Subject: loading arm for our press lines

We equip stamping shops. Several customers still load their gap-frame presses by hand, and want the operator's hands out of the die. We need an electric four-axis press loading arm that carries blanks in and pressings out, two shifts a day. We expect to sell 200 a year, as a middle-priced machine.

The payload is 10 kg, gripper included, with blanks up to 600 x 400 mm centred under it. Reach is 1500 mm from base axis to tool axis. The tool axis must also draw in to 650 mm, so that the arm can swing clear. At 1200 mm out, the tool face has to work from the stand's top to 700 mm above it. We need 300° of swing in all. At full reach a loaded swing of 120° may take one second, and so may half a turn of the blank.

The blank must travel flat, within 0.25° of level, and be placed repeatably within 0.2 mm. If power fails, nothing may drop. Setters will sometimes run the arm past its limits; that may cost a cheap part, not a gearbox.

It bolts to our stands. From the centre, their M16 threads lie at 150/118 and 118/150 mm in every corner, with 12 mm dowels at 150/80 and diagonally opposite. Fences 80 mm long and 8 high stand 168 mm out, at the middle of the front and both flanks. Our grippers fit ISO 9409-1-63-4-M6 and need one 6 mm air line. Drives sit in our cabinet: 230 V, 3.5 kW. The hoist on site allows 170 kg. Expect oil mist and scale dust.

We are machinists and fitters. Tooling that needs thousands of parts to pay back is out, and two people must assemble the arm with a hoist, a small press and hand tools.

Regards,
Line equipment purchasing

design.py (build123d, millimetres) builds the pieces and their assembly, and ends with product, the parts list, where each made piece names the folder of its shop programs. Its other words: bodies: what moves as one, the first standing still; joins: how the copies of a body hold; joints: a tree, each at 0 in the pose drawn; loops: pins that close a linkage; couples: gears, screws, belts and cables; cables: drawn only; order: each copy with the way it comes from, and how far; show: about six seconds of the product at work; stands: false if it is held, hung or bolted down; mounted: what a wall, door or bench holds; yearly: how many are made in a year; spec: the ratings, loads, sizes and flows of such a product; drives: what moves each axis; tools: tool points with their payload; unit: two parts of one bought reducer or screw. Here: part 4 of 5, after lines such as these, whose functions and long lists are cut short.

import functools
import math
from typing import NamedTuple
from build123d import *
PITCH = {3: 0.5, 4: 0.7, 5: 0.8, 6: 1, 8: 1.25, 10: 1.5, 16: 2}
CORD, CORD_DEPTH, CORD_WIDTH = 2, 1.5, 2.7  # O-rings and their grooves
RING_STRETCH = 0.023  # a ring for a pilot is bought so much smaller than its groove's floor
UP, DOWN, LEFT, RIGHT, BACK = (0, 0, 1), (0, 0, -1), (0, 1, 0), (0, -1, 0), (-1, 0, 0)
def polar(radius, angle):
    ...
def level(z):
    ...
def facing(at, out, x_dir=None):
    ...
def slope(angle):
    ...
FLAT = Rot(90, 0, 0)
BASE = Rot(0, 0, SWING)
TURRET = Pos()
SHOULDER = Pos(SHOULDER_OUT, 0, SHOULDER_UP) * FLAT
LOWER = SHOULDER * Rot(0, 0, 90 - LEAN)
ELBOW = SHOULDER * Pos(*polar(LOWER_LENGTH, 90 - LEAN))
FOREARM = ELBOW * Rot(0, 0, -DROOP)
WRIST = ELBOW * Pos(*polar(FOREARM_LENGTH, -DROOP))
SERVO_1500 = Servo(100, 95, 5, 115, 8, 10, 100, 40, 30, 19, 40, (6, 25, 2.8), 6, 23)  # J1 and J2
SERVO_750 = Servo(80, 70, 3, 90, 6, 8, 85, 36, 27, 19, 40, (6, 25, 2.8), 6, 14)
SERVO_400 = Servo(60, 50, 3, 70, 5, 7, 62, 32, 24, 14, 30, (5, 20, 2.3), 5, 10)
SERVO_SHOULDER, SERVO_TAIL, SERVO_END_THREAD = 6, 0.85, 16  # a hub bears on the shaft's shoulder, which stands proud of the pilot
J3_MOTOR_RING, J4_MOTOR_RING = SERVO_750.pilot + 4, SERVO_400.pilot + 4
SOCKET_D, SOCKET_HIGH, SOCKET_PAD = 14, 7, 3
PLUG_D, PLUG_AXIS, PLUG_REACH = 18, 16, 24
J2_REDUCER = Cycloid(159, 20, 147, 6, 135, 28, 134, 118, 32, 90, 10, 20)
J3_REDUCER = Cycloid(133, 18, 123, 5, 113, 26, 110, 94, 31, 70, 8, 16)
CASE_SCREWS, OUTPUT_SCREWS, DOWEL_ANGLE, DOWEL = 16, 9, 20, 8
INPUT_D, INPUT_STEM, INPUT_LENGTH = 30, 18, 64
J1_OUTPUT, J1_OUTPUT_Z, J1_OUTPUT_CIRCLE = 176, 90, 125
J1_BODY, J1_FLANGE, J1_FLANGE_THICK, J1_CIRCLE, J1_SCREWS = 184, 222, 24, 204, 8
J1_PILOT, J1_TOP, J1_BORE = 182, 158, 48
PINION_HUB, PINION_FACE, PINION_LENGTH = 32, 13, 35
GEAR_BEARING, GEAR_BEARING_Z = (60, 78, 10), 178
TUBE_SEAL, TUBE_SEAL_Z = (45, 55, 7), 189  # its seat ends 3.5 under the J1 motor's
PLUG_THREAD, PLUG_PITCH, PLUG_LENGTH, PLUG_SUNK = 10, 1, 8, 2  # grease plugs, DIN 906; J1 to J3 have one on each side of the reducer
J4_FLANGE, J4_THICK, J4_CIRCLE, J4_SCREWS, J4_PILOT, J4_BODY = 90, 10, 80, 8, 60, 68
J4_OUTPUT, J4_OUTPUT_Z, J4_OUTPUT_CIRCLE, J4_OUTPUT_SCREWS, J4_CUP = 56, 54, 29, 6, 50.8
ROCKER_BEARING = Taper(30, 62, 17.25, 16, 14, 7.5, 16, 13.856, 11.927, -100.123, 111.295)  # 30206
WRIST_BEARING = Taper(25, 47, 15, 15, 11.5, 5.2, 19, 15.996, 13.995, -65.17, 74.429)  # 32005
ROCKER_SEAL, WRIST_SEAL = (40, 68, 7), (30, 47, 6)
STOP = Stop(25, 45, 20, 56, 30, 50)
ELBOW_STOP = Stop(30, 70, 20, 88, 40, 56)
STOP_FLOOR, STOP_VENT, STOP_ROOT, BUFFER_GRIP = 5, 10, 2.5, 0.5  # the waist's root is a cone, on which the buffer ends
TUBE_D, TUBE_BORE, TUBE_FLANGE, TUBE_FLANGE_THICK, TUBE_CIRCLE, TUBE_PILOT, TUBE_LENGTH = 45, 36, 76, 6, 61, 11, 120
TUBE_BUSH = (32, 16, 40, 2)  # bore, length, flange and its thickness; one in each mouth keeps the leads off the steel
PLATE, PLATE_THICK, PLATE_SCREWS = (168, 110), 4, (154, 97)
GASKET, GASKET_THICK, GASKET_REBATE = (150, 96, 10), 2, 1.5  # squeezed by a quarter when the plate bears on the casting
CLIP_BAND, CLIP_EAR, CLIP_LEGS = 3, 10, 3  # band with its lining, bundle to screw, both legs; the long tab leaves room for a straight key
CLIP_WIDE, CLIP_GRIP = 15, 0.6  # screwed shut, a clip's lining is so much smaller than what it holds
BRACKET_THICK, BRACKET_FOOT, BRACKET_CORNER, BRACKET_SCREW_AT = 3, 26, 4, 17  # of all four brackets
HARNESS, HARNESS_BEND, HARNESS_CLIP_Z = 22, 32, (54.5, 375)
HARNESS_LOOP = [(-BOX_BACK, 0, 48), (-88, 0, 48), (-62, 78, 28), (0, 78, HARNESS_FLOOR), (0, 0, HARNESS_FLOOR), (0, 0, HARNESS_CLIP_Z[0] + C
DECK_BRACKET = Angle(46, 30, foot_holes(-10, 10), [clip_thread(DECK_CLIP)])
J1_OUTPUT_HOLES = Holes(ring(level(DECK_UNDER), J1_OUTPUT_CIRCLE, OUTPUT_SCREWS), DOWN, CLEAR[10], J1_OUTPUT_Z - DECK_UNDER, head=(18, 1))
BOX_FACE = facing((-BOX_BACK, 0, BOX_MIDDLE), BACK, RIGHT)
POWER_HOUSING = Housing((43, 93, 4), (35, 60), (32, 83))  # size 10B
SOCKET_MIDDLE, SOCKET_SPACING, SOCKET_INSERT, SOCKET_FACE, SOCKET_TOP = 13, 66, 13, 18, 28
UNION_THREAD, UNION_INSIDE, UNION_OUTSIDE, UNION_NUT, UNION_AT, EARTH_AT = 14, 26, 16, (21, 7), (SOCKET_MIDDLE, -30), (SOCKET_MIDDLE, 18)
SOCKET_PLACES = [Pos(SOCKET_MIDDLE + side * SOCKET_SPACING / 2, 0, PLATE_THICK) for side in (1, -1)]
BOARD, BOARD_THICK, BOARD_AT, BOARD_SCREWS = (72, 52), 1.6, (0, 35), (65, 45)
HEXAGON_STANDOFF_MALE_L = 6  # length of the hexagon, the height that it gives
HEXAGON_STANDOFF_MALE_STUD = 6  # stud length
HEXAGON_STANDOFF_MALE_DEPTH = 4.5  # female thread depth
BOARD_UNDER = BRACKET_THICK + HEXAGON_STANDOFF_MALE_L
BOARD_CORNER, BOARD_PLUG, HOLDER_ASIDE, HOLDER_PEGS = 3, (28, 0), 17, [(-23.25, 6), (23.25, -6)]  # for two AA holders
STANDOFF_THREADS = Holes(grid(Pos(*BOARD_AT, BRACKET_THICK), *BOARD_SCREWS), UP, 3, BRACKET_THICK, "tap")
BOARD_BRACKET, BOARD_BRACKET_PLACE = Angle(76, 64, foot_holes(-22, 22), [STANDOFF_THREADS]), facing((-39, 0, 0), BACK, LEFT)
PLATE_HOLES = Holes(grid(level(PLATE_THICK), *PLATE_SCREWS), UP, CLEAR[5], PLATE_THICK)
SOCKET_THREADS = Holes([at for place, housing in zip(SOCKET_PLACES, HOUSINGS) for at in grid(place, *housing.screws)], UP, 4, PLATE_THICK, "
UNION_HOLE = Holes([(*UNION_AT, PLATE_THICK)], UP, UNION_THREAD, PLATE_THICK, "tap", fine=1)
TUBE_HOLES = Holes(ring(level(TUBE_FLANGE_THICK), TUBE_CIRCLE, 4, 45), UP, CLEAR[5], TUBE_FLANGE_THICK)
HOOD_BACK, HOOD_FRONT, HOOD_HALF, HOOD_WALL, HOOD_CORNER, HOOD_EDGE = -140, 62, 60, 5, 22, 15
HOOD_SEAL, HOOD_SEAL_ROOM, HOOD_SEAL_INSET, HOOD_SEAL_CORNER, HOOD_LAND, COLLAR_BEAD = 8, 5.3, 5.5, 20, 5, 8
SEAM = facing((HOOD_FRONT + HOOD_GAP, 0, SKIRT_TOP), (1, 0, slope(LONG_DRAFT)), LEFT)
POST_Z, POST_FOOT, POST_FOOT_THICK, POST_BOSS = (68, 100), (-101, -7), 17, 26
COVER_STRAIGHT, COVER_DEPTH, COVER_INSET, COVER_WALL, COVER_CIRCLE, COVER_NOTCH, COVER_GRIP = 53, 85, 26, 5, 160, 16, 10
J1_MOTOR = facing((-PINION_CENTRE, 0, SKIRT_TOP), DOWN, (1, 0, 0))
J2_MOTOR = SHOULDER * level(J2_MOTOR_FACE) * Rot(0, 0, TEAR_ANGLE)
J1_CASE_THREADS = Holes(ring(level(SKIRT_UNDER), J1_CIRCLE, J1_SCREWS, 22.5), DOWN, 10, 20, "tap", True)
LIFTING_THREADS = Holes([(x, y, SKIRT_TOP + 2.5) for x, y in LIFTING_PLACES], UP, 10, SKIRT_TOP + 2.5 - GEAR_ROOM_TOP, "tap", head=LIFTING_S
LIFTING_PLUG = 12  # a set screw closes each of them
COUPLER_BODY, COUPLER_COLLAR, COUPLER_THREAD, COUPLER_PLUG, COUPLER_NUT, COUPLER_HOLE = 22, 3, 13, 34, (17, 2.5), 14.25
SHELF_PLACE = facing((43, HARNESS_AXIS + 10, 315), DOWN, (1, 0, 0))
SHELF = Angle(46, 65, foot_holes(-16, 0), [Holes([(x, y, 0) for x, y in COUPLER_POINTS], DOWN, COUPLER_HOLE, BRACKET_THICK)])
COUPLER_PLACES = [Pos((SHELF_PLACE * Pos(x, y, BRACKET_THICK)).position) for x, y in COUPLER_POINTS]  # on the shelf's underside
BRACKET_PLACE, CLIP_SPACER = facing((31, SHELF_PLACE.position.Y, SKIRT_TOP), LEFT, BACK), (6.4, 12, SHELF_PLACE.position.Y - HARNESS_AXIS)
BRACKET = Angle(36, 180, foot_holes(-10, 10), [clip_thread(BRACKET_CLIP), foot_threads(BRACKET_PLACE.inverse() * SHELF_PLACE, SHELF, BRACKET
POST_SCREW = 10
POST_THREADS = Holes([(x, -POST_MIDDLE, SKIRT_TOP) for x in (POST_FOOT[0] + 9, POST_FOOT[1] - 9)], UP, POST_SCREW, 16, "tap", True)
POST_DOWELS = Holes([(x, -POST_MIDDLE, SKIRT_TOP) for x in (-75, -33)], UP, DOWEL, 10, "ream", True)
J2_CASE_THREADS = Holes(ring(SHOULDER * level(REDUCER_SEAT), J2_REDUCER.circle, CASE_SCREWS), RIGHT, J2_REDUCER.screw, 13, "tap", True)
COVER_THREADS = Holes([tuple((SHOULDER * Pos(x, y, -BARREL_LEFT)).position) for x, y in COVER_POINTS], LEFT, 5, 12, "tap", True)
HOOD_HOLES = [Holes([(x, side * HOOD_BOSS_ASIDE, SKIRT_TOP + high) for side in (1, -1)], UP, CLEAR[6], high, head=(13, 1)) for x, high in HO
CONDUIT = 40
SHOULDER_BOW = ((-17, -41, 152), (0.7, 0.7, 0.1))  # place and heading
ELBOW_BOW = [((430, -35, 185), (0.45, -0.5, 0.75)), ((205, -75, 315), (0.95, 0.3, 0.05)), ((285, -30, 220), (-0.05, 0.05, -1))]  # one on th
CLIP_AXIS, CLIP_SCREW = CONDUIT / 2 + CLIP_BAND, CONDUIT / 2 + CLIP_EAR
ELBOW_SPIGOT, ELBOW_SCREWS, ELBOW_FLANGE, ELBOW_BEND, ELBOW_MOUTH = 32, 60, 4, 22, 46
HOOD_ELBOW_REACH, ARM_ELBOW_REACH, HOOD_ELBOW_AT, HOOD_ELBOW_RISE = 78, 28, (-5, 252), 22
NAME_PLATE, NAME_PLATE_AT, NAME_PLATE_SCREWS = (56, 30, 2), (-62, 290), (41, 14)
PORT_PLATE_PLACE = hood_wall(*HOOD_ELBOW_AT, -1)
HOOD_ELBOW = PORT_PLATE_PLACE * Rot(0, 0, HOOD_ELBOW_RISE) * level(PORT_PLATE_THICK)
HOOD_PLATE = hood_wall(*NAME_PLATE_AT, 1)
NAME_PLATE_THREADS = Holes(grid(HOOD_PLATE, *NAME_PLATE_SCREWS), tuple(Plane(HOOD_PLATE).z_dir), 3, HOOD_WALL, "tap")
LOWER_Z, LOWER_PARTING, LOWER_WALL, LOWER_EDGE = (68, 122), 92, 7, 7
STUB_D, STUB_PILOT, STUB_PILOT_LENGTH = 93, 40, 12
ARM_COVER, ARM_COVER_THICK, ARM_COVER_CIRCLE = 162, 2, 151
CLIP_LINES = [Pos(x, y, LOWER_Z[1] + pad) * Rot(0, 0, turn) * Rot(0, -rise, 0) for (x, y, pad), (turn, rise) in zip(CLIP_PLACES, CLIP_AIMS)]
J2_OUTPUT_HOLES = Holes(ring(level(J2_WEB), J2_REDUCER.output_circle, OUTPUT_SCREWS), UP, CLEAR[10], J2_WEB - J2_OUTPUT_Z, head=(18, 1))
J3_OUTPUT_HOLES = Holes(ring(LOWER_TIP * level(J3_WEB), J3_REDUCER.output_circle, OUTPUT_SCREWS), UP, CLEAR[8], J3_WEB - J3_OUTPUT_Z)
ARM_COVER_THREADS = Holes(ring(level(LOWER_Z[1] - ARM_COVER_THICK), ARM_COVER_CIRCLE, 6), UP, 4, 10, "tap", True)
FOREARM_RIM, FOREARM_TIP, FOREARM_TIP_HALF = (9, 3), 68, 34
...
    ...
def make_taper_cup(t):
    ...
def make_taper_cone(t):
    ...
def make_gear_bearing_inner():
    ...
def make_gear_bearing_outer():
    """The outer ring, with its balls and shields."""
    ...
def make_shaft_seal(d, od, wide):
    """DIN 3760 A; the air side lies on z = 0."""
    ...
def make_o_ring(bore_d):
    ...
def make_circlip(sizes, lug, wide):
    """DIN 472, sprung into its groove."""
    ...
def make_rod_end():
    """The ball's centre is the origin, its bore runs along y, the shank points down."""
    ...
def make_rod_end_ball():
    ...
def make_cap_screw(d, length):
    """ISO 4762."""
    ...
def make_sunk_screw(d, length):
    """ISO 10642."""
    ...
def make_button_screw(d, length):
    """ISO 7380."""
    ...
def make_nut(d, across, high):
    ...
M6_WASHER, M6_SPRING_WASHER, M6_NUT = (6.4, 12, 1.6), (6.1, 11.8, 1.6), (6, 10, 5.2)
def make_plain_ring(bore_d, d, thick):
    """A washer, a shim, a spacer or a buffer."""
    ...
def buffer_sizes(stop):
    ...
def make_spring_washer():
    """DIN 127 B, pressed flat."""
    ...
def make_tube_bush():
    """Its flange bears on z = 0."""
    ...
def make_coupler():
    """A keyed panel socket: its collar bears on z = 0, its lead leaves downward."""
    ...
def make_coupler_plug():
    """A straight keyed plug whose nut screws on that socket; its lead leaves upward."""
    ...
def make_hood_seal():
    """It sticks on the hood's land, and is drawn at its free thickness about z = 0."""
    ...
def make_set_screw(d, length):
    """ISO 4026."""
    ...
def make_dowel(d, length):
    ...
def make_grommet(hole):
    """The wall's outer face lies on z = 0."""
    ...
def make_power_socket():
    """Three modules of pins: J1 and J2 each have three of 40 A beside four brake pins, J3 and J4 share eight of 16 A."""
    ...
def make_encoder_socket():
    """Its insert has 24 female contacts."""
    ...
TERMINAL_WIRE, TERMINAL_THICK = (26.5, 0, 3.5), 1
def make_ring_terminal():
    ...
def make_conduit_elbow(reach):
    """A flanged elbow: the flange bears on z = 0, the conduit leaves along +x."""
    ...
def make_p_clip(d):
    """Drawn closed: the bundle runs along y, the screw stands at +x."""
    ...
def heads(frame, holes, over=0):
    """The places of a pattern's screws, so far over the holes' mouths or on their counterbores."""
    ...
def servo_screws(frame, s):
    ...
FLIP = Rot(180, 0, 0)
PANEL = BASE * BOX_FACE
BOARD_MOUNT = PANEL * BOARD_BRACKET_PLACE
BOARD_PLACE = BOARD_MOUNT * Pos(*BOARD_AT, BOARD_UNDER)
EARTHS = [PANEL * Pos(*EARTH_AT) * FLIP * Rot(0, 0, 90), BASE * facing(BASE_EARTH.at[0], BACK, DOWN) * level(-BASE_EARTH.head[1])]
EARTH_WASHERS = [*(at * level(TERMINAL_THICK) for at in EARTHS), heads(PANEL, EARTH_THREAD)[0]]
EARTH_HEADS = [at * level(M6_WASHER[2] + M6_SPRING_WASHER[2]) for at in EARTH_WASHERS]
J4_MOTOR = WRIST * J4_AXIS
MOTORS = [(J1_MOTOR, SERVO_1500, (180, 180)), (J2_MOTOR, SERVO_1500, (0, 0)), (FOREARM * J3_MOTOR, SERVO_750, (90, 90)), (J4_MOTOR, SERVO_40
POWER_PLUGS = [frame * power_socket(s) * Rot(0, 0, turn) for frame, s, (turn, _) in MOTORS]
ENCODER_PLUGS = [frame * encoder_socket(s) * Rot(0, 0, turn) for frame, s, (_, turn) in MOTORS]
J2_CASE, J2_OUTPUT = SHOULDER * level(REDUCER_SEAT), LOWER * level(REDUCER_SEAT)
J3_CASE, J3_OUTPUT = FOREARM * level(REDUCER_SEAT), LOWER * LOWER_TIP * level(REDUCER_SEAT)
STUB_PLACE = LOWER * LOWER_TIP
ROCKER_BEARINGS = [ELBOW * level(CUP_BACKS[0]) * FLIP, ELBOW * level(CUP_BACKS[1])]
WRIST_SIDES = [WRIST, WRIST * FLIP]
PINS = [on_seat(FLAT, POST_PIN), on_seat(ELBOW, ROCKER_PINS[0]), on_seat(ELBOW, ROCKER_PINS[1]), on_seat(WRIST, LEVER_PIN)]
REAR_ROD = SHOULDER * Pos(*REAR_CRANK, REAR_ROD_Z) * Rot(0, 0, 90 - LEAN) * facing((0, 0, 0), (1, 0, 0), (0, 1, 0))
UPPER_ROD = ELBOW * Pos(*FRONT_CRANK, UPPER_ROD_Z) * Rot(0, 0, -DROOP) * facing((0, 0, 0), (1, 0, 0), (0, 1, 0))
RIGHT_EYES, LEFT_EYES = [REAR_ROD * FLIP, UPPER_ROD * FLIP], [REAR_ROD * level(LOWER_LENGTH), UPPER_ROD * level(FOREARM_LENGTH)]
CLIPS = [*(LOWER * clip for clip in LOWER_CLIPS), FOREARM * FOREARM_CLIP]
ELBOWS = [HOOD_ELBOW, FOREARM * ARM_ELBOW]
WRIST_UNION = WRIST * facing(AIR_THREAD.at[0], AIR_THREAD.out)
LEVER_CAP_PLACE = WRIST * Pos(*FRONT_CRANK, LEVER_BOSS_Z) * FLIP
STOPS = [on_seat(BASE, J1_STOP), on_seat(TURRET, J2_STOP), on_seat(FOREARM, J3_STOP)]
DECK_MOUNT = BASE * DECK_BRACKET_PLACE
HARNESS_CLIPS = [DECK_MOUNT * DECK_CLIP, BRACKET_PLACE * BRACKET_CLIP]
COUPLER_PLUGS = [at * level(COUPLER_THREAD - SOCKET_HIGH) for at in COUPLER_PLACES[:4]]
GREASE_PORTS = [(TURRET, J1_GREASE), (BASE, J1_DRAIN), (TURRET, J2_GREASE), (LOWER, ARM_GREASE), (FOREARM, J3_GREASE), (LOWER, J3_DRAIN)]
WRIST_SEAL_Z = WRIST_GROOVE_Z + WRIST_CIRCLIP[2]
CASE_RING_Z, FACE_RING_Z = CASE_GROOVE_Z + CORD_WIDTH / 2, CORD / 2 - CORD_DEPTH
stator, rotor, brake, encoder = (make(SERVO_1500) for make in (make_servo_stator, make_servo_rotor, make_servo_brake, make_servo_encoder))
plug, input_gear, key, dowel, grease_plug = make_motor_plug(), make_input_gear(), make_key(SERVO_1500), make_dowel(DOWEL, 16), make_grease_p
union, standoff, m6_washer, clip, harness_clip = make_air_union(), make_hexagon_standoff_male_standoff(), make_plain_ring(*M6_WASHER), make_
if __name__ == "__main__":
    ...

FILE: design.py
    terminal, shim, circlip, wrist_circlip = make_ring_terminal(), make_plain_ring(*SHIM), make_circlip(CIRCLIP, 7.3, 5.5), make_circlip(WRIST_CIRCLIP, 6.4, 4.4)
    stop_pin, buffer, tube_bush, coupler, coupler_plug = make_stop_pin(), make_plain_ring(*buffer_sizes(STOP)), make_tube_bush(), make_coupler(), make_coupler_plug()
    spring_washer, coupler_nut, lifting_plug = make_spring_washer(), make_nut(SOCKET_D, *COUPLER_NUT), make_set_screw(LIFTING_THREADS.d, LIFTING_PLUG)
    rocker_cup, rocker_cone, wrist_cup, wrist_cone = (make(t) for t in (ROCKER_BEARING, WRIST_BEARING) for make in (make_taper_cup, make_taper_cone))
    sleeve, wrist_seal, wrist_cap, motor_ring = make_seal_sleeve(), make_shaft_seal(*WRIST_SEAL), make_wrist_cap(), make_o_ring(SERVO_1500.pilot)
    pin, bush, stud, rod_end, ball, jam_nut = make_rod_pin(), make_pin_bush(), make_rod_stud(), make_rod_end(), make_rod_end_ball(), make_nut(ROD_THREAD, *JAM_NUT)
    assembly = Compound(children=[
        BASE * make_base(),  # Base-1
        BASE * level(J1_OUTPUT_Z) * make_cable_tube(),  # Cable tube-1
        BASE * level(J1_OUTPUT_Z + TUBE_GROOVE_Z + CORD_WIDTH / 2) * make_o_ring(TUBE_D - 2 * CORD_DEPTH),  # Tube O-ring-1
        *[at * make_cap_screw(5, 16) for at in heads(BASE * level(J1_OUTPUT_Z), TUBE_HOLES)],  # Tube screw
        *[level(J1_OUTPUT_Z) * end * tube_bush for end in (level(TUBE_LENGTH), level(-TUBE_PILOT) * FLIP)],  # Tube bush
        *[at * stop_pin for at in STOPS[:2]],  # Stop pin
        *[at * level(STOP_ROOT) * buffer for at in STOPS[:2]],  # Stop buffer
        STOPS[2] * make_elbow_stop_pin(),  # Elbow stop pin-1
        STOPS[2] * level(STOP_ROOT) * make_plain_ring(*buffer_sizes(ELBOW_STOP)),  # Elbow buffer-1
        DECK_MOUNT * make_deck_bracket(),  # Deck bracket-1
        *[at * harness_clip for at in HARNESS_CLIPS],  # Harness clip
        *[heads(frame, holes, CLIP_LEGS)[0] * make_cap_screw(6, 12) for frame, holes in ((DECK_MOUNT, DECK_BRACKET.holes[0]), (WRIST, J4_CLIP_THREAD))],  # Harness clip screw
        BASE * BOX_FACE * level(-GASKET_REBATE) * make_box_gasket(),  # Box gasket-1
        PANEL * make_connector_plate(),  # Connector plate-1
        *[at * make_button_screw(5, 12) for at in heads(PANEL, PLATE_HOLES)],  # Plate screw
        PANEL * SOCKET_PLACES[0] * make_power_socket(),  # Power socket-1
        PANEL * SOCKET_PLACES[1] * make_encoder_socket(),  # Encoder socket-1
        *[at * make_cap_screw(4, 8) for at in heads(PANEL, SOCKET_THREADS, POWER_HOUSING.flange[2])],  # Socket screw
        heads(PANEL, UNION_HOLE)[0] * union,  # Air union-1
        WRIST_UNION * union,  # Air union-2
        heads(PANEL, UNION_HOLE, -PLATE_THICK)[0] * FLIP * make_nut(UNION_THREAD, *UNION_NUT),  # Union nut-1
        *[at * terminal for at in EARTHS],  # Earth terminal
        *[at * m6_washer for at in EARTH_WASHERS],  # Earth washer
        *[at * level(M6_WASHER[2]) * spring_washer for at in EARTH_WASHERS],  # Earth spring washer
        EARTH_HEADS[0] * make_cap_screw(6, 20),  # Earth stud-1
        EARTH_HEADS[1] * make_cap_screw(6, 16),  # Earth screw-1
        EARTH_HEADS[2] * make_nut(*M6_NUT),  # Earth nut-1
        BOARD_MOUNT * make_board_bracket(),  # Board bracket-1
        *[at * make_button_screw(5, 8) for frame, a in ((BOARD_MOUNT, BOARD_BRACKET), (SHELF_PLACE, SHELF)) for at in heads(frame, a.screws)],  # Sheet screw
        *[at * standoff for at in heads(BOARD_MOUNT, STANDOFF_THREADS)],  # Standoff
        BOARD_PLACE * make_battery_board(),  # Battery board-1
        *[at * make_button_screw(3, 5) for at in heads(BOARD_MOUNT, STANDOFF_THREADS, HEXAGON_STANDOFF_MALE_L + BOARD_THICK)],  # Board screw
        TURRET * make_j1_case(),  # J1 reducer case-1
        BASE * make_j1_carrier(),  # J1 reducer carrier-1
        TURRET * make_j1_centre_gear(),  # J1 centre gear-1
        level(J1_GROOVE_Z + CORD_WIDTH / 2) * make_o_ring(J1_PILOT - 2 * CORD_DEPTH),  # J1 case O-ring-1
        level(J1_OUTPUT_Z - FACE_RING_Z) * make_o_ring(J1_FACE_RING),  # J1 output O-ring-1
        *[at * make_cap_screw(10, 40) for at in heads(TURRET, J1_CASE_THREADS, J1_FLANGE_THICK)],  # J1 case screw
        *[at * make_cap_screw(10, 35) for at in heads(BASE, J1_OUTPUT_HOLES)],  # J1 output screw
        *[at * dowel for frame, holes in ((BASE, J1_DOWEL), (TURRET, POST_DOWELS), (J2_OUTPUT, output_dowel(J2_REDUCER)), (J3_OUTPUT, output_dowel(J3_REDUCER))) for at in heads(frame, holes, -8)],  # Dowel
        level(GEAR_BEARING_Z) * make_gear_bearing_inner(),  # Gear bearing inner ring-1
        level(GEAR_BEARING_Z) * make_gear_bearing_outer(),  # Gear bearing outer ring-1
        level(TUBE_SEAL_Z + TUBE_SEAL[2]) * FLIP * make_shaft_seal(*TUBE_SEAL),  # Tube seal-1
        TURRET * make_turret(),  # Turret-1
        J1_MOTOR * stator,  # J1 motor stator-1
        J1_MOTOR * rotor,  # J1 motor rotor-1
        J1_MOTOR * brake,  # J1 motor brake-1
        J1_MOTOR * encoder,  # J1 motor encoder-1
        J1_MOTOR * level(SERVO_SHOULDER) * make_pinion(),  # J1 pinion-1
        J1_MOTOR * level(SERVO_SHOULDER + PINION_LENGTH) * make_pinion_washer(),  # Pinion washer-1
        J1_MOTOR * level(SERVO_SHOULDER + PINION_LENGTH + PINION_WASHER[1]) * make_sunk_screw(6, 16),  # Pinion screw-1
        *[frame * key_place(s) * key for frame, s, _ in MOTORS[:3]],  # Motor key
        *[frame * level(-FACE_RING_Z) * motor_ring for frame in (J1_MOTOR, J2_MOTOR)],  # Motor O-ring
        *[at * make_cap_screw(8, 20) for frame in (J1_MOTOR, J2_MOTOR) for at in servo_screws(frame, SERVO_1500)],  # Motor screw
        *[at * plug for at in POWER_PLUGS],  # Power plug
        *[at * plug for at in ENCODER_PLUGS],  # Encoder plug
        *[heads(frame, port, -PLUG_SUNK)[0] * grease_plug for frame, port in GREASE_PORTS],  # Grease plug
        BRACKET_PLACE * make_harness_bracket(),  # Harness bracket-1
        *[at * make_cap_screw(5, 12) for frame, a in ((BRACKET_PLACE, BRACKET), (DECK_MOUNT, DECK_BRACKET)) for at in heads(frame, a.screws)],  # Bracket screw
        heads(BRACKET_PLACE, BRACKET.holes[0])[0] * make_plain_ring(*CLIP_SPACER),  # Clip spacer-1
        heads(BRACKET_PLACE, BRACKET.holes[0], CLIP_SPACER[2] + CLIP_LEGS)[0] * make_cap_screw(6, 20),  # Spacer screw-1
        SHELF_PLACE * make_coupler_shelf(),  # Coupler shelf-1
        *[at * coupler for at in COUPLER_PLACES[:4:2]],  # Power coupler
        *[at * coupler for at in COUPLER_PLACES[1::2]],  # Encoder coupler
        COUPLER_PLACES[4] * FLIP * union,  # Air coupler-1
        *[at * level(BRACKET_THICK) * coupler_nut for at in COUPLER_PLACES],  # Coupler nut
        *[at * coupler_plug for at in COUPLER_PLUGS[::2]],  # Power coupler plug
        *[at * coupler_plug for at in COUPLER_PLUGS[1::2]],  # Encoder coupler plug
        *[at * lifting_plug for at in heads(TURRET, LIFTING_THREADS)],  # Lifting plug
        TURRET * make_hood(),  # Hood-1
        SEAM * level(-HOOD_SEAL_ROOM / 2) * make_hood_seal(),  # Hood seal-1
        PORT_PLATE_PLACE * make_port_plate(),  # Port plate-1
        *[at * make_cap_screw(6, 70) for at in heads(TURRET, HOOD_HOLES[0])],  # Hood front screw
        *[at * make_cap_screw(6, 25) for at in heads(TURRET, HOOD_HOLES[1])],  # Hood rear screw
        HOOD_PLATE * make_rating_plate(),  # Rating plate-1
        *[at * make_button_screw(3, 6) for at in heads(TURRET, NAME_PLATE_THREADS, NAME_PLATE[2])],  # Rating plate screw
        FLAT * make_post(),  # Rear post-1
        *[at * make_cap_screw(POST_SCREW, 30) for at in heads(TURRET, POST_THREADS, POST_FOOT_THICK)],  # Post screw
        J2_MOTOR * stator,  # J2 motor stator-1
        J2_MOTOR * rotor,  # J2 motor rotor-1
        J2_MOTOR * brake,  # J2 motor brake-1
        J2_MOTOR * encoder,  # J2 motor encoder-1
        J2_MOTOR * input_gear,  # J2 input gear-1
        *[frame * level(SERVO_SHOULDER + INPUT_LENGTH) * make_cap_screw(6, 40) for frame, _, _ in MOTORS[1:3]],  # Input gear screw
        J2_CASE * make_reducer_case(J2_REDUCER),  # J2 reducer case-1
        J2_OUTPUT * make_reducer_output(J2_REDUCER),  # J2 reducer output-1
        J2_CASE * level(CASE_RING_Z) * make_o_ring(J2_REDUCER.pilot - 2 * CORD_DEPTH),  # J2 case O-ring-1
        J2_OUTPUT * level(J2_REDUCER.output_z + FACE_RING_Z) * make_o_ring(output_ring_bore(J2_REDUCER)),  # J2 output O-ring-1
        *[at * make_cap_screw(6, 30) for at in heads(TURRET, J2_CASE_THREADS, J2_REDUCER.thick)],  # J2 case screw
        SHOULDER * make_shoulder_cover(),  # Shoulder cover-1
        *[at * make_cap_screw(5, 20) for at in heads(TURRET, COVER_THREADS, COVER_GRIP)],  # Cover screw
        LOWER * make_lower_arm(),  # Lower arm-1
        *[at * make_cap_screw(10, 40) for at in heads(LOWER, J2_OUTPUT_HOLES)],  # J2 output screw
        LOWER * level(LOWER_Z[1] - ARM_COVER_THICK) * make_arm_cover(),  # Arm cover-1
        *[at * make_button_screw(4, 10) for at in heads(LOWER, ARM_COVER_THREADS, ARM_COVER_THICK)],  # Arm cover screw
        FOREARM * make_forearm(),  # Forearm-1
        FOREARM * Pos(FOREARM_OPENINGS[0][0], 0, GROMMET_Z[0]) * make_grommet(FOREARM_OPENINGS[0][1]),  # Elbow grommet-1
        FOREARM * Pos(FOREARM_OPENINGS[2][0], 0, GROMMET_Z[1]) * make_grommet(FOREARM_OPENINGS[2][1]),  # Wrist grommet-1
        FOREARM * J3_MOTOR * make_servo_stator(SERVO_750),  # J3 motor stator-1
        FOREARM * J3_MOTOR * make_servo_rotor(SERVO_750),  # J3 motor rotor-1
        FOREARM * J3_MOTOR * make_servo_brake(SERVO_750),  # J3 motor brake-1
        FOREARM * J3_MOTOR * make_servo_encoder(SERVO_750),  # J3 motor encoder-1
        FOREARM * J3_MOTOR * input_gear,  # J3 input gear-1
        FOREARM * J3_MOTOR * level(-FACE_RING_Z) * make_o_ring(J3_MOTOR_RING),  # J3 motor O-ring-1
        *[at * make_cap_screw(6, 16) for at in servo_screws(FOREARM * J3_MOTOR, SERVO_750)],  # J3 motor screw
        J3_CASE * make_reducer_case(J3_REDUCER),  # J3 reducer case-1
        J3_OUTPUT * make_reducer_output(J3_REDUCER),  # J3 reducer output-1
        J3_CASE * level(CASE_RING_Z) * make_o_ring(J3_REDUCER.pilot - 2 * CORD_DEPTH),  # J3 case O-ring-1
        J3_OUTPUT * level(J3_REDUCER.output_z + FACE_RING_Z) * make_o_ring(output_ring_bore(J3_REDUCER)),  # J3 output O-ring-1
        *[at * make_cap_screw(5, 30) for at in heads(FOREARM, J3_CASE_THREADS, J3_REDUCER.thick)],  # J3 case screw
        STUB_PLACE * make_rocker_stub(),  # Rocker stub-1
        STUB_PLACE * level(STUB_GROOVE_Z + CORD_WIDTH / 2) * make_o_ring(STUB_PILOT - 2 * CORD_DEPTH),  # Stub O-ring-1
        *[at * make_cap_screw(8, 45) for at in heads(LOWER, J3_OUTPUT_HOLES, STUB_FLANGE)],  # J3 output screw
        ELBOW * make_rocker(),  # Rocker-1
        *[at * rocker_cup for at in ROCKER_BEARINGS],  # Rocker bearing outer ring
        *[at * rocker_cone for at in ROCKER_BEARINGS],  # Rocker bearing inner ring
        ELBOW * level(CONE_BACKS[0] + ROCKER_BEARING.cone) * make_bearing_spacer(),  # Bearing spacer-1
        *[at * FLIP * circlip for at in ROCKER_BEARINGS],  # Rocker circlip
        ELBOW * level(HUB_Z[0] + 1) * make_shaft_seal(*ROCKER_SEAL),  # Rocker seal-1
        ELBOW * level(CONE_BACKS[1]) * make_stub_washer(),  # Stub washer-1
        ELBOW * level(CONE_BACKS[1] + STUB_WASHER[1]) * make_sunk_screw(10, 25),  # Stub screw-1
        ELBOW * level(HUB_Z[1]) * make_rocker_cap(),  # Rocker cap-1
        *[at * make_sunk_screw(4, 14) for at in heads(ELBOW, ROCKER_CAP_THREADS, ROCKER_CAP_THICK)],  # Rocker cap screw
        WRIST * make_wrist(),  # Wrist-1
        WRIST * make_wrist_shaft(),  # Wrist shaft-1
        *[side * level(FOREARM_TIP_HALF) * sleeve for side in WRIST_SIDES],  # Seal sleeve
        *[side * level(WRIST_SEAL_Z - WRIST_CIRCLIP[1]) * wrist_circlip for side in WRIST_SIDES],  # Wrist circlip
        *[side * level(WRIST_SEAL_Z) * wrist_seal for side in WRIST_SIDES],  # Wrist seal
        *[side * level(WRIST_CUP_Z) * FLIP * wrist_cup for side in WRIST_SIDES],  # Wrist bearing outer ring
        *[side * level(WRIST_CUP_Z) * FLIP * wrist_cone for side in WRIST_SIDES],  # Wrist bearing inner ring
        *[side * level(WRIST_CUP_Z) * shim for side in WRIST_SIDES],  # Wrist shim
        WRIST_SIDES[0] * level(CHEEK_BOSS_Z) * wrist_cap,  # Right wrist cap-1
        WRIST_SIDES[1] * level(CHEEK_BOSS_Z) * wrist_cap,  # Left wrist cap-1
        *[at * make_cap_screw(5, 12) for side in WRIST_SIDES for at in heads(side * level(CHEEK_BOSS_Z), WRIST_CAP_HOLES)],  # Wrist cap screw
        WRIST * J4_CLIP * make_p_clip(J4_LEADS),  # Lead clip-1
        LEVER_CAP_PLACE * make_lever_cap(),  # Lever cap-1
        *[at * make_sunk_screw(4, 12) for at in heads(LEVER_CAP_PLACE, LEVER_CAP_HOLES)],  # Lever cap screw
        J4_MOTOR * make_j4_adapter(),  # J4 adapter-1
        J4_MOTOR * make_servo_stator(SERVO_400),  # J4 motor stator-1
        J4_MOTOR * make_servo_rotor(SERVO_400),  # J4 motor rotor-1
        J4_MOTOR * make_servo_brake(SERVO_400),  # J4 motor brake-1
        J4_MOTOR * make_servo_encoder(SERVO_400),  # J4 motor encoder-1
        J4_MOTOR * key_place(SERVO_400) * make_key(SERVO_400),  # J4 motor key-1
        *[at * make_cap_screw(5, 16) for at in servo_screws(J4_MOTOR, SERVO_400)],  # J4 motor screw
        J4_MOTOR * level(-FACE_RING_Z) * make_o_ring(J4_MOTOR_RING),  # J4 motor O-ring-1
        J4_MOTOR * level(J4_GROOVE_Z + CORD_WIDTH / 2) * make_o_ring(J4_PILOT - 2 * CORD_DEPTH),  # J4 case O-ring-1
        J4_MOTOR * level(J4_OUTPUT_Z + FACE_RING_Z) * make_o_ring(J4_FACE_RING),  # J4 output O-ring-1
        J4_MOTOR * make_j4_case(),  # J4 reducer case-1
        J4_MOTOR * make_j4_flexspline(),  # J4 flexspline-1
        J4_MOTOR * make_j4_wave_generator(),  # J4 wave generator-1
        J4_MOTOR * level(WAVE_END) * make_cap_screw(5, 16),  # Wave generator screw-1
        J4_MOTOR * make_wrist_nose(),  # Wrist nose-1
        *[at * make_cap_screw(4, 55) for at in heads(J4_MOTOR, NOSE_HOLES)],  # Nose screw
        J4_MOTOR * make_tool_flange(),  # Tool flange-1
        heads(J4_MOTOR, J4_DOWEL, -6)[0] * make_dowel(J4_DOWEL.d, 12),  # Flange dowel-1
        *[at * make_cap_screw(5, 25) for at in heads(J4_MOTOR, TOOL_HOLES)],  # Flange screw
        REAR_ROD * level(TUBE_START) * make_rear_rod(),  # Rear rod-1
        UPPER_ROD * level(TUBE_START) * make_upper_rod(),  # Upper rod-1
        *[at * FLIP * stud for at in RIGHT_EYES],  # Right-hand stud
        *[at * FLIP * stud for at in LEFT_EYES],  # Left-hand stud
        *[at * rod_end for at in RIGHT_EYES],  # Right-hand rod end
        *[at * rod_end for at in LEFT_EYES],  # Left-hand rod end
        *[at * ball for at in RIGHT_EYES],  # Right-hand rod end ball
        *[at * ball for at in LEFT_EYES],  # Left-hand rod end ball
        *[at * level(-EYE_SHANK) * FLIP * jam_nut for at in RIGHT_EYES],  # Right-hand jam nut
        *[at * level(-EYE_SHANK) * FLIP * jam_nut for at in LEFT_EYES],  # Left-hand jam nut
        *[at * bush for at in PINS],  # Pin bush
        *[at * level(PIN_STAND + BALL_WIDE) * pin for at in PINS],  # Rod pin
        *[at * level(PIN_STAND + BALL_WIDE + PIN_HEAD[1]) * make_sunk_screw(8, PIN_SCREW) for at in PINS],  # Pin screw

        ELBOWS[0] * make_conduit_elbow(HOOD_ELBOW_REACH),  # Hood conduit elbow-1
        ELBOWS[1] * make_conduit_elbow(ARM_ELBOW_REACH),  # Forearm conduit elbow-1
        *[at * Pos(0, side * ELBOW_SCREWS / 2, ELBOW_FLANGE) * make_button_screw(5, 12) for at in ELBOWS for side in (1, -1)],  # Elbow screw
        *[at * clip for at in CLIPS],  # Conduit clip
        *[at * Pos(CLIP_SCREW, 0, CLIP_LEGS) * make_cap_screw(6, 12) for at in CLIPS],  # Clip screw
    ])


# ---- Harness
def point(frame, at=(0, 0, 0)):
    return (frame * Pos(*at)).position


def way(frame, along=UP):
    return point(frame, along) - point(frame)


def station(body, frame, at=(0, 0, 0), along=(1, 0, 0)):
    return [body, tuple(point(frame, at)), tuple(way(frame, along).normalized())]


def run(body, bends, radius):
    """The stations of a lead that runs straight from corner to corner and takes each on an arc."""
    bends = [Vector(p) for p in bends]
    ways = [(b - a).normalized() for a, b in zip(bends, bends[1:])]
    places = [(bends[0], ways[0])]
    for corner, before, after in zip(bends[1:], ways, ways[1:]):
        tangent = radius * slope(before.get_angle(after) / 2)
        places += [(corner - before * tangent, before), (corner + after * tangent, after)]
    return [[body, tuple(at), tuple(along)] for at, along in [*places, (bends[-1], ways[-1])]]


def plug_mouth(place, out=0):
    return point(place, (PLUG_REACH + out, 0, PLUG_AXIS))


def from_base(start, slot):
    """From its own contacts or the air union, round the slack under the deck and up through the lower clip; slot is its place in the bundle."""
    aside, after, loop = way(BASE, (*slot, 0)), Vector(UP), []
    for body, at, along in run("base", [point(BASE, corner) for corner in HARNESS_LOOP], HARNESS_BEND)[:0:-1]:
        if after.get_angle(Vector(along)) > 1:
            aside = aside.rotate(Axis((0, 0, 0), after.cross(Vector(along))), after.get_angle(Vector(along)))
        after = Vector(along)
        loop.insert(0, [body, tuple(Vector(at) + aside), along])
    return [station("base", PANEL, start, DOWN), *loop]


def harness_lead(d, finish, start, angle, high, bends):
    """On up the cable tube, through the upper clip and over at that height. angle is the lead's place in the bundle; the air tube has none, and runs in the middle."""
    slot = (0, 0) if angle is None else polar((HARNESS - d) / 2, angle)
    over = [(*slot, HARNESS_CLIP_Z[1] - CLIP_WIDE / 2), (*slot, high), (*tuple(bends[0])[:2], high), *bends]
    return cable(d, finish, from_base(start, slot) + run("turret", over, LEAD_BEND * d))


def conduit(aside=0, across=0):
    """The conduit's stations from the hood to the forearm, or those of a lead that lies so far off its middle."""
    clips = [("lower arm", LOWER, point(line, (0, 0, CLIP_AXIS)), way(line, (1, 0, 0))) for line in CLIP_LINES]
    bow = [(*link, *place) for link, place in zip((("lower arm", LOWER), ("forearm", FOREARM), ("forearm", FOREARM)), ELBOW_BOW)]
    places = [("turret", HOOD_ELBOW, (ELBOW_MOUTH - 12, 0, HOOD_ELBOW_REACH), (1, 0, 0)), ("turret", SHOULDER, *SHOULDER_BOW), *clips, *bow,
              *(("forearm", ELBOWS[1], (out, 0, ARM_ELBOW_REACH), BACK) for out in (FOREARM_CLIP_OUT, ELBOW_MOUTH - 12))]
    return [station(body, frame * facing(at, along, LEFT), (aside, across, 0), UP) for body, frame, at, along in places]


def arm_lead(place, aside, across, bends, radius):
    """From its coupler in the hood through the conduit, and on from the forearm's port."""
    hood = [(-across, aside, -HOOD_WALL - 24 + aside / 2 - across), (-across, aside, HOOD_ELBOW_REACH + across), (ELBOW_MOUTH - 18, aside, HOOD_ELBOW_REACH + across)]
    hood = [point(HOOD_ELBOW, p) for p in hood]
    start = point(place, (0, 0, -(UNION_OUTSIDE if place is COUPLER_PLACES[4] else COUPLER_BODY)))
    port = [(across + radius + 2, aside, ARM_ELBOW_REACH - across), (across, aside, ARM_ELBOW_REACH - across), (across, aside, bends[0][2] - PORT_PAD_Z)]
    arm = [*(point(ELBOWS[1], p) for p in port), *(point(FOREARM, p) for p in bends)]
    return [*run("turret", [start, (start.X, start.Y, hood[0].Z), *hood], radius), *conduit(aside, across)[1:-1], *run("forearm", arm, radius)]


def to_j1(plug_place, *over):
    """Down beside the bundle, and into a plug that looks up."""
    return [*over, plug_mouth(plug_place, 18), plug_mouth(plug_place)] if over else [plug_mouth(plug_place)]


def to_j2(plug_place, *bends):
    mouth = plug_mouth(plug_place)
    return [*bends, (mouth.X, bends[-1][1], mouth.Z), mouth]


def to_coupler(n):
    return [point(COUPLER_PLUGS[n], (0, 0, COUPLER_PLUG)) if n < 4 else point(COUPLER_PLACES[n], (0, 0, UNION_INSIDE))]


def j3_lead(place, aside, across, plug_place, radius):
    mouth = FOREARM.inverse() * plug_place
    return arm_lead(place, aside, across, [tuple(plug_mouth(mouth, 34)), tuple(plug_mouth(mouth))], radius)


def wrist_lead(place, aside, across, ending, radius):
    """On through the forearm, out of its last opening and in a loop over the wrist pivot."""
    out = FOREARM_OPENINGS[2][0] + across
    bends = [(out, aside, 6 + across), (out, aside, -62 + aside), (out + 6, 46, -62 + aside)]
    top = station("wrist", WRIST, (5, 112 - across, -62 + aside))
    return [*arm_lead(place, aside, across, bends, radius), top, *run("wrist", [point(WRIST, p) for p in ending], radius)]


def j4_ending(aside, out, plug_place):
    """Down through the clip on the left cheek, and up to the plug."""
    (x, y), z, mouth = J4_CLIP_AT, -FORK - CHEEK - J4_LEADS / 2 - CLIP_BAND, plug_mouth(WRIST.inverse() * plug_place)
    return [(x + aside, 40, z), (x + aside, y - 32, z), (mouth.X, y - 32, z - out), (mouth.X, mouth.Y, z - out), tuple(mouth)]


def contact(socket, x, y):
    return (SOCKET_PLACES[socket].position.X + x, y, PLATE_THICK - SOCKET_INSERT)


def backup_lead(aside):
    """From the plug on the battery board over its bracket to the encoder socket."""
    x, y, top, over = BOARD_AT[0] + BOARD_PLUG[0], BOARD_AT[1] + BOARD_PLUG[1] + aside, BOARD_UNDER + BOARD_THICK, BOARD_BRACKET.wide / 2 + 3
    end = point(BOARD_BRACKET_PLACE.inverse(), contact(1, -9, 12 + aside))
    bends = [(x, y, top), (x, y, top + 13), (over, y, top + 13), (over, y, end.Z), (end.X, y, end.Z), end]
    return run("base", [point(BOARD_MOUNT, tuple(p)) for p in bends], 5)


def cable(d, finish, through):
    return {"d": d, "finish": finish, "through": through}


POWER, SIGNAL, LEAD_BEND = "orange plastic", "green plastic", 3  # bends that lie still have a radius of so many diameters
AIR_ENDING = [(AIR_OUT + 4, 60, -52), (AIR_OUT + 4, 16, -46), (AIR_OUT, -30, 0), (AIR_OUT, HOUSING_UNDER + UNION_INSIDE, 0)]
EARTH_LOOP = [(-161.5, -59, 36), (-80, -70, 36), (-80, -70, 56), (-182, -66, 51)]
# Rails, all from the control cabinet through the two heavy sockets in the base's box:
#   motor power, 230 V three-phase from one servo drive an axis: J1 and J2 9 A (27 A peak) on 40 A contacts and 4 x 1.5 mm2, J3 4.5 A (14 A peak) and J4 2.6 A (8 A peak) on 16 A contacts and 4 x 0.75 mm2;
#   brakes, 24 V from the cabinet's brake relays: J1 and J2 0.8 A, J3 0.4 A, J4 0.3 A, on a pair in each power lead;
#   encoders, 5 V 0.15 A each from their drives, with a data pair and the battery pair in each encoder lead;
#   encoder backup, 3.4 V 0.2 mA from two 3.6 V lithium cells on the battery board, each behind a fuse and a diode, to the encoder socket; they are changed one at a time, with the cabinet off;
#   earth, 4 mm2 from the power socket to the plate's stud and, with slack to let the plate out, to the base, and a core in each power lead to its motor's frame and link.
# The cabinet holds the breaker, the contactors that drop out with the supply, and the drives, which guard their motors against overload.
# The stop buttons on pendant and cabinet open the drives' contactors in two channels and let all four brakes fall. Tool air, 6 bar, runs beside the J4 leads.
# All leads are polyurethane torsion cable, sold for 450 degrees of twist in half a metre; those of J3, J4 and the air part at the couplers in the hood.
CABLES = [
    harness_lead(8, POWER, contact(0, 0, 0), 102, 418, to_j1(POWER_PLUGS[0], (27, 46, 370))),
    harness_lead(5.5, SIGNAL, contact(1, -6, -3), 53, 412, to_j1(ENCODER_PLUGS[0])),
    harness_lead(8, POWER, contact(0, 0, -14), 200, 426, to_j2(POWER_PLUGS[1], (43, 36, 270), (112, 36, 270))),
    harness_lead(5.5, SIGNAL, contact(1, 6, -12), 249, 415, to_j2(ENCODER_PLUGS[1], (34, 32, 264))),
    harness_lead(6.5, POWER, contact(0, -7, 14), 290, 409, to_coupler(0)),
    harness_lead(5.5, SIGNAL, contact(1, -6, -12), 331, 400, to_coupler(1)),
    harness_lead(6.5, POWER, contact(0, 7, 14), 12, 403, to_coupler(2)),
    harness_lead(5.5, SIGNAL, contact(1, 6, -3), 151, 414, to_coupler(3)),
    harness_lead(6, "white plastic", (*UNION_AT, PLATE_THICK - UNION_INSIDE), None, 401, to_coupler(4)),
    cable(6.5, POWER, j3_lead(COUPLER_PLACES[0], 7, -2, POWER_PLUGS[2], 22)),
    cable(5.5, SIGNAL, j3_lead(COUPLER_PLACES[1], 4, 5, ENCODER_PLUGS[2], 20)),
    cable(6.5, POWER, wrist_lead(COUPLER_PLACES[2], -7, -2, j4_ending(2.7, 18, POWER_PLUGS[3]), 19.5)),
    cable(5.5, SIGNAL, wrist_lead(COUPLER_PLACES[3], -4, 5, j4_ending(-3.2, 24, ENCODER_PLUGS[3]), 18)),
    cable(6, "white plastic", wrist_lead(COUPLER_PLACES[4], 0, -3, AIR_ENDING, 20)),
    cable(CONDUIT, "#9aa0a8 plastic", conduit()),
    cable(3, "yellow plastic", run("base", [point(EARTHS[0], TERMINAL_WIRE), *(point(PANEL, p) for p in ((SOCKET_MIDDLE, -18, -TERMINAL_WIRE[2]), (SOCKET_MIDDLE, -18, -24), (*contact(0, -13, -24)[:2], -24), contact(0, -13, -24)))], 9)),
    cable(3, "yellow plastic", run("base", [point(EARTHS[1], TERMINAL_WIRE), *(point(BASE, p) for p in EARTH_LOOP), point(PANEL, contact(0, 13, -24))], 9)),
    cable(1.5, "red plastic", backup_lead(1.25)),
    cable(1.5, "black plastic", backup_lead(-1.25)),
]

# ---- Pieces
WHITE, BLACK = "#dfe3ea paint", "blackened steel"
IRON, ALLOY, WELDABLE = "ductile iron", "aluminium A356", "structural steel S355"
MADE = {
    "Base": (IRON, WHITE), "Turret": (IRON, WHITE), "Rear post": (IRON, WHITE), "Lower arm": (IRON, WHITE),
    "Hood": (ALLOY, WHITE), "Shoulder cover": (ALLOY, WHITE), "Forearm": (ALLOY, WHITE), "Rocker": (ALLOY, WHITE), "Wrist": (ALLOY, WHITE),
    "Cable tube": ("steel C45", BLACK), "J1 pinion": ("case-hardening steel 16MnCr5", "ground steel"), "Pinion washer": ("steel C45", BLACK),
    "Rocker stub": ("alloy steel 42CrMo4", BLACK), "Bearing spacer": ("steel C45", BLACK), "Stub washer": ("steel C45", BLACK), "Rocker cap": ("aluminium 6061-T6", WHITE),
    "Rear rod": (WELDABLE, WHITE), "Upper rod": (WELDABLE, WHITE), "Right-hand stud": (WELDABLE, WHITE), "Left-hand stud": (WELDABLE, WHITE),
    "Rod pin": ("alloy steel 42CrMo4", "zinc steel"), "Pin bush": ("alloy steel 42CrMo4", BLACK),
    "Wrist shaft": ("alloy steel 42CrMo4", "ground steel"), "Seal sleeve": ("steel C45", "ground steel"), "Left wrist cap": ("steel C45", "black paint"), "Right wrist cap": ("steel C45", WHITE), "Lever cap": ("steel C45", BLACK),
    "J4 adapter": ("aluminium 6061-T6", "anodised aluminium"), "Wrist nose": ("aluminium 6061-T6", WHITE), "Tool flange": ("steel C45", BLACK),
    "Connector plate": ("mild steel S235", WHITE), "Box gasket": ("rubber NBR", "black rubber"), "Arm cover": ("steel DC01", WHITE), "Rating plate": ("aluminium 5052-H32", WHITE), "Battery board": ("FR4", "green"),
    "Stop pin": (WELDABLE, "zinc steel"), "Elbow stop pin": ("alloy steel 42CrMo4", BLACK), "Harness bracket": ("mild steel S235", "zinc steel"), "Coupler shelf": ("mild steel S235", "zinc steel"),
    "Deck bracket": ("mild steel S235", "zinc steel"), "Board bracket": ("mild steel S235", "zinc steel"), "Port plate": ("steel DC01", WHITE),
}
# Black screws are class 12.9 and plated ones 8.8; the earth screws have spring washers, the others go in with thread locker, grease and lifting plugs with sealant.
SCREWS = {  # standard, count
    "Tube screw": ("ISO4762 M5x16", 4), "Bracket screw": ("ISO4762 M5x12", 4), "Harness clip screw": ("ISO4762 M6x12", 2), "Earth screw": ("ISO4762 M6x16", 1), "Union nut": ("ISO4035 M14x1", 1), "Plate screw": ("ISO7380 M5x12", 4), "Socket screw": ("ISO4762 M4x8", 8),
    "Earth stud": ("ISO4762 M6x20", 1), "Earth nut": ("ISO4032 M6", 1), "Earth washer": ("ISO7089 M6", 3), "Board screw": ("ISO7380 M3x5", 4), "Sheet screw": ("ISO7380 M5x8", 4), "Spacer screw": ("ISO4762 M6x20", 1), "Lifting plug": (f"ISO4026 M10x{LIFTING_PLUG}", 4),
    "J1 case screw": ("ISO4762 M10x40", J1_SCREWS), "J1 output screw": ("ISO4762 M10x35", OUTPUT_SCREWS), "Pinion screw": ("ISO10642 M6x16", 1), "Motor screw": ("ISO4762 M8x20", 8), "Dowel": ("ISO2338 8x16", 5),
    "Hood front screw": ("ISO4762 M6x70", 2), "Hood rear screw": ("ISO4762 M6x25", 2), "Rating plate screw": ("ISO7380 M3x6", 4), "Post screw": (f"ISO4762 M{POST_SCREW}x30", 2), "Input gear screw": ("ISO4762 M6x40", 2),
    "J2 case screw": ("ISO4762 M6x30", CASE_SCREWS), "Cover screw": ("ISO4762 M5x20", 4), "J2 output screw": ("ISO4762 M10x40", OUTPUT_SCREWS), "Arm cover screw": ("ISO7380 M4x10", 6),
    "J3 motor screw": ("ISO4762 M6x16", 4), "J3 case screw": ("ISO4762 M5x30", CASE_SCREWS), "J3 output screw": ("ISO4762 M8x45", OUTPUT_SCREWS), "Stub screw": ("ISO10642 M10x25", 1), "Rocker cap screw": ("ISO10642 M4x14", 4),
    "Wrist cap screw": ("ISO4762 M5x12", 8), "Lever cap screw": ("ISO10642 M4x12", 4), "J4 motor screw": ("ISO4762 M5x16", 4), "Wave generator screw": ("ISO4762 M5x16", 1), "Nose screw": ("ISO4762 M4x55", J4_SCREWS),
    "Flange dowel": ("ISO2338 5x12", 1), "Flange screw": ("ISO4762 M5x25", J4_OUTPUT_SCREWS), "Right-hand jam nut": ("ISO4035 M16", 2), "Pin screw": (f"ISO10642 M8x{PIN_SCREW}", 4), "Elbow screw": ("ISO7380 M5x12", 4), "Clip screw": ("ISO4762 M6x12", 3),
}
PLATED = ("Earth screw", "Union nut", "Plate screw", "Socket screw", "Earth stud", "Earth nut", "Earth washer", "Board screw", "Arm cover screw", "Rocker cap screw", "Wrist cap screw", "Right-hand jam nut", "Pin screw", "Elbow screw", "Hood front screw", "Hood rear screw", "Sheet screw", "Lifting plug")
PILOT_RINGS = {"Tube O-ring": TUBE_D, "J1 case O-ring": J1_PILOT, "J2 case O-ring": J2_REDUCER.pilot, "J3 case O-ring": J3_REDUCER.pilot, "Stub O-ring": STUB_PILOT, "J4 case O-ring": J4_PILOT}  # drawn stretched
O_RINGS = {
    **{name: round((pilot - 2 * CORD_DEPTH) * (1 - RING_STRETCH)) for name, pilot in PILOT_RINGS.items()},
    "J1 output O-ring": J1_FACE_RING, "Motor O-ring": SERVO_1500.pilot, "J2 output O-ring": output_ring_bore(J2_REDUCER), "J3 motor O-ring": J3_MOTOR_RING,
    "J3 output O-ring": output_ring_bore(J3_REDUCER), "J4 motor O-ring": J4_MOTOR_RING, "J4 output O-ring": J4_FACE_RING,
}


def thread(at, along, d, length, pitch=None, male=False, **more):
    return {"male": male, "d": d, "pitch": pitch or PITCH[d], "from": tuple(at), "to": tuple(Vector(at) + Vector(along) * length), **more}


def tapped(holes):
    return [thread(at, -Vector(holes.out), holes.d, holes.depth) for at in holes.at]


def bought(name, material, finish, grams, *threads, **more):
    return {"bought": name, "material": material, "finish": finish, "grams": grams, **({"threads": list(threads)} if threads else {}), **more}


def servo(axis, s, watts, torque, grams):
    name = f"AC servo motor {watts} W 230 V, {torque} N m at 3000 rpm, frame {s.frame}, with oil seal, 24 V spring brake and 17-bit absolute encoder"
    power, signal = (thread(place.position, (1, 0, 0), SOCKET_D, SOCKET_HIGH, 1, True) for place in (power_socket(s), encoder_socket(s)))
    return {
        f"{axis} motor stator": bought(name, "aluminium", "black paint", round(0.56 * grams), power),
        f"{axis} motor rotor": bought(name, "steel", "bright steel", round(0.22 * grams), thread((0, 0, s.shaft_length), DOWN, s.end_screw, SERVO_END_THREAD)),
        f"{axis} motor brake": bought(name, "steel", "black paint", round(0.18 * grams)),
        f"{axis} motor encoder": bought(name, "aluminium", "black plastic", round(0.04 * grams), signal),
    }


def cycloid(axis, r, name, grams):
    return {
        f"{axis} reducer case": bought(name, "alloy steel", BLACK, grams[0]),
        f"{axis} reducer output": bought(name, "alloy steel", "grey steel", grams[1], *tapped(output_threads(r))),
        f"{axis} input gear": bought(name, "case-hardened steel", "bright steel", 170),
    }


J1_UNIT, J4_UNIT = "hollow two-stage cycloidal reducer 50C, 32.54 to 1, 490 N m", "strain wave reducer unit 20 with crossed roller bearing, 50 to 1, 25 N m"
PLUG_NUT = thread((0, 0, 0), UP, SOCKET_D, SOCKET_HIGH, 1)
COUPLER_STUD = thread((0, 0, 0), UP, SOCKET_D, COUPLER_THREAD, 1, True)
PIECES = {
    **{name: {"folder": name.lower().removeprefix("left ").removeprefix("right ").replace(" ", "_").replace("-", "_"), "material": material, "finish": finish} for name, (material, finish) in MADE.items()},
    **{name: {"bought": standard, "finish": "zinc steel" if name in PLATED else BLACK} for name, (standard, _) in SCREWS.items()},
    **{name: {"bought": f"ORING {d:g}x{CORD}", "material": "rubber NBR", "finish": "black rubber"} for name, d in O_RINGS.items()},
    **servo("J1", SERVO_1500, 1500, 4.77, 5600), **servo("J2", SERVO_1500, 1500, 4.77, 5600), **servo("J3", SERVO_750, 750, 2.39, 3100), **servo("J4", SERVO_400, 400, 1.27, 1700),
    **cycloid("J2", J2_REDUCER, "two-stage cycloidal reducer 42N, 126 to 1, 412 N m", (2300, 4000)), **cycloid("J3", J3_REDUCER, "two-stage cycloidal reducer 25N, 107.66 to 1, 245 N m", (1400, 2400)),
    "J1 reducer case": bought(J1_UNIT, "alloy steel", BLACK, 5400),
    "J1 reducer carrier": bought(J1_UNIT, "alloy steel", "grey steel", 9200, *tapped(J1_CARRIER_THREADS)),
    "J1 centre gear": bought(J1_UNIT, "case-hardened steel", "bright steel", 1250),
    "J4 reducer case": bought(J4_UNIT, "alloy steel", "grey steel", 620),
    "J4 flexspline": bought(J4_UNIT, "alloy steel", "bright steel", 250, *tapped(J4_OUTPUT_THREADS)),
    "J4 wave generator": bought(J4_UNIT, "bearing steel", "bright steel", 110),
    "Motor key": bought("parallel key DIN 6885 A 6 x 6 x 25", "steel C45", "bright steel", 7),
    "J4 motor key": bought("parallel key DIN 6885 A 5 x 5 x 20", "steel C45", "bright steel", 4),
    "Power plug": bought("keyed angled motor plug M14, power and brake, 6 poles, 630 V 15 A, 30 A peak", "PA6", "black plastic", 25, PLUG_NUT),
    "Encoder plug": bought("keyed angled encoder plug M14, 7 poles, 30 V 2 A", "PA6", "black plastic", 20, PLUG_NUT),
    "Power socket": bought("heavy connector 10B, bulkhead housing with three male modules: two of 3 x 40 A and 4 x 10 A, one of 8 x 16 A, 400 V", "aluminium", "grey paint", 230),
    "Encoder socket": bought("heavy connector 6B, bulkhead housing with 24-pole female insert, 250 V 10 A", "aluminium", "grey paint", 160),
    "Power coupler": bought("keyed panel socket M14, rear mount, power and brake, 6 poles, 630 V 15 A, 30 A peak", "PA6", "black plastic", 12, COUPLER_STUD),
    "Encoder coupler": bought("keyed panel socket M14, rear mount, encoder, 7 poles, 30 V 2 A", "PA6", "black plastic", 10, COUPLER_STUD),
    "Power coupler plug": bought("keyed straight plug M14, power and brake, 6 poles, 630 V 15 A, 30 A peak", "PA6", "black plastic", 15, PLUG_NUT),
    "Encoder coupler plug": bought("keyed straight plug M14, encoder, 7 poles, 30 V 2 A", "PA6", "black plastic", 12, PLUG_NUT),
    "Coupler nut": bought("thin panel nut M14x1, hexagon {}, {} thick, brass".format(*COUPLER_NUT), "brass", "nickel", 2.3, thread((0, 0, 0), UP, SOCKET_D, COUPLER_NUT[1], 1)),
    **{name: bought("push-in bulkhead union M14x1, 6 mm tube, 10 bar", "brass", "nickel", 28, thread((0, 0, 0), DOWN, UNION_THREAD, 20, 1, True)) for name in ("Air union", "Air coupler")},
    "Earth spring washer": bought("spring lock washer M6, DIN 127 B, {} x {} x {}".format(*M6_SPRING_WASHER), "zinc steel", "zinc steel", 0.9),
    "Clip spacer": bought(f"aluminium round spacer M6 x {CLIP_SPACER[2]:g}, plain, outside {CLIP_SPACER[1]}", "aluminium", "plain aluminium", 2.2),
    "Hood seal": bought(f"self-adhesive nitrile sponge strip {HOOD_SEAL} x {HOOD_SEAL}, closed cell, cut to length", "foam", "black rubber", 6),
    "Earth terminal": bought("insulated crimp lug for an M6 earth stud, 4 mm2", "copper, tinned", "tin", 2),
    "Standoff": bought("male-female hexagon standoff M3 x 6 + 6, 5.5 across flats, brass", "brass", "brass", 1.41,
                       thread((0, 0, -0.75), DOWN, 3, HEXAGON_STANDOFF_MALE_STUD - 0.75, male=True), thread((0, 0, HEXAGON_STANDOFF_MALE_L), DOWN, 3, HEXAGON_STANDOFF_MALE_DEPTH)),
    "Wrist shim": bought("shim ring 37 x 47 x 0.5, steel, DIN 988", "steel", "bright steel", 3),
    **{name: bought(f"rubber grommet for a {d} mm hole, {d} x {d - 2 * GROMMET[1]}, {GROMMET[0]} mm panel", "rubber", "black rubber", grams) for name, d, grams in (("Elbow grommet", FOREARM_OPENINGS[0][1], 9), ("Wrist grommet", FOREARM_OPENINGS[2][1], 5))},
    "Harness clip": bought(f"rubber-lined clip for a {HARNESS} mm harness, long tab, one M6 screw", "zinc steel", BLACK, 18),
    "Lead clip": bought(f"rubber-lined clip for a {J4_LEADS} mm harness, long tab, one M6 screw", "zinc steel", BLACK, 10),
    "Tube bush": bought(f"flanged polymer bush {TUBE_BUSH[0]} x {TUBE_BORE} x {TUBE_BUSH[1]}", "POM", "white plastic", 5),
    **{name: bought("polyurethane buffer sleeve {1} x {0} x {2}, 90 Shore A".format(*buffer_sizes(stop)), "TPU", "#e6e2d6 rubber", grams) for name, stop, grams in (("Stop buffer", STOP, 26), ("Elbow buffer", ELBOW_STOP, 98))},
    "Grease plug": bought("taper screw plug DIN906 M10x1, steel, hexagon socket 5", "mild steel S235", BLACK, 4, thread((0, 0, 0), DOWN, PLUG_THREAD, PLUG_LENGTH, PLUG_PITCH, True)),
    "Gear bearing inner ring": bought("ball bearing 6812, 60 x 78 x 10", "bearing steel", "ground steel", 43),
    "Gear bearing outer ring": bought("ball bearing 6812, 60 x 78 x 10", "bearing steel", "ground steel", 60),
    "Rocker bearing outer ring": bought("taper roller bearing 30206, 30 x 62 x 17.25", "bearing steel 100Cr6", "ground steel", 76),
    "Rocker bearing inner ring": bought("taper roller bearing 30206, 30 x 62 x 17.25", "bearing steel 100Cr6", "ground steel", 154),
    "Wrist bearing outer ring": bought("taper roller bearing 32005, 25 x 47 x 15", "bearing steel 100Cr6", "ground steel", 36),
    "Wrist bearing inner ring": bought("taper roller bearing 32005, 25 x 47 x 15", "bearing steel 100Cr6", "ground steel", 74),
    "Rocker circlip": bought("bore circlip DIN 472 62 x 2, groove 65 x 2.15", "spring steel", "blackened spring steel", 12, flexible=True),
    "Wrist circlip": bought("bore circlip DIN 472 47 x 1.75, groove 49.5 x 1.85", "spring steel", "blackened spring steel", 6, flexible=True),
    **{name: bought("rotary shaft seal {} x {} x {}, type A, nbr".format(*size), "rubber", "black rubber", grams) for name, size, grams in (("Tube seal", TUBE_SEAL, 11), ("Rocker seal", ROCKER_SEAL, 28), ("Wrist seal", WRIST_SEAL, 13))},
    **{f"{hand}-hand rod end": bought(f"female rod end M16, {hand.lower()}-hand, bore 16, preloaded PTFE liner, 28.5 kN", "zinc steel", "zinc steel", 157, thread((0, 0, -EYE_SHANK), UP, ROD_THREAD, EYE_THREAD, hand=hand.lower())) for hand in ("Right", "Left")},
    **{f"{hand}-hand rod end ball": bought(f"female rod end M16, {hand.lower()}-hand, bore 16, preloaded PTFE liner, 28.5 kN", "bearing steel", "chrome", 53) for hand in ("Right", "Left")},
    "Left-hand jam nut": bought("thin hexagon nut M16, left-hand", "steel", "zinc steel", 18, thread((0, 0, 0), UP, ROD_THREAD, JAM_NUT[1], hand="left")),
    "Hood conduit elbow": bought("flanged conduit elbow 90 deg for 40 mm conduit, long neck", "PA6", "#9aa0a8 plastic", 95),
    "Forearm conduit elbow": bought("flanged conduit elbow 90 deg for 40 mm conduit", "PA6", "#9aa0a8 plastic", 65),
    "Conduit clip": bought("rubber-lined clip for 40 mm conduit, long tab, one M6 screw", "zinc steel", BLACK, 25),
}
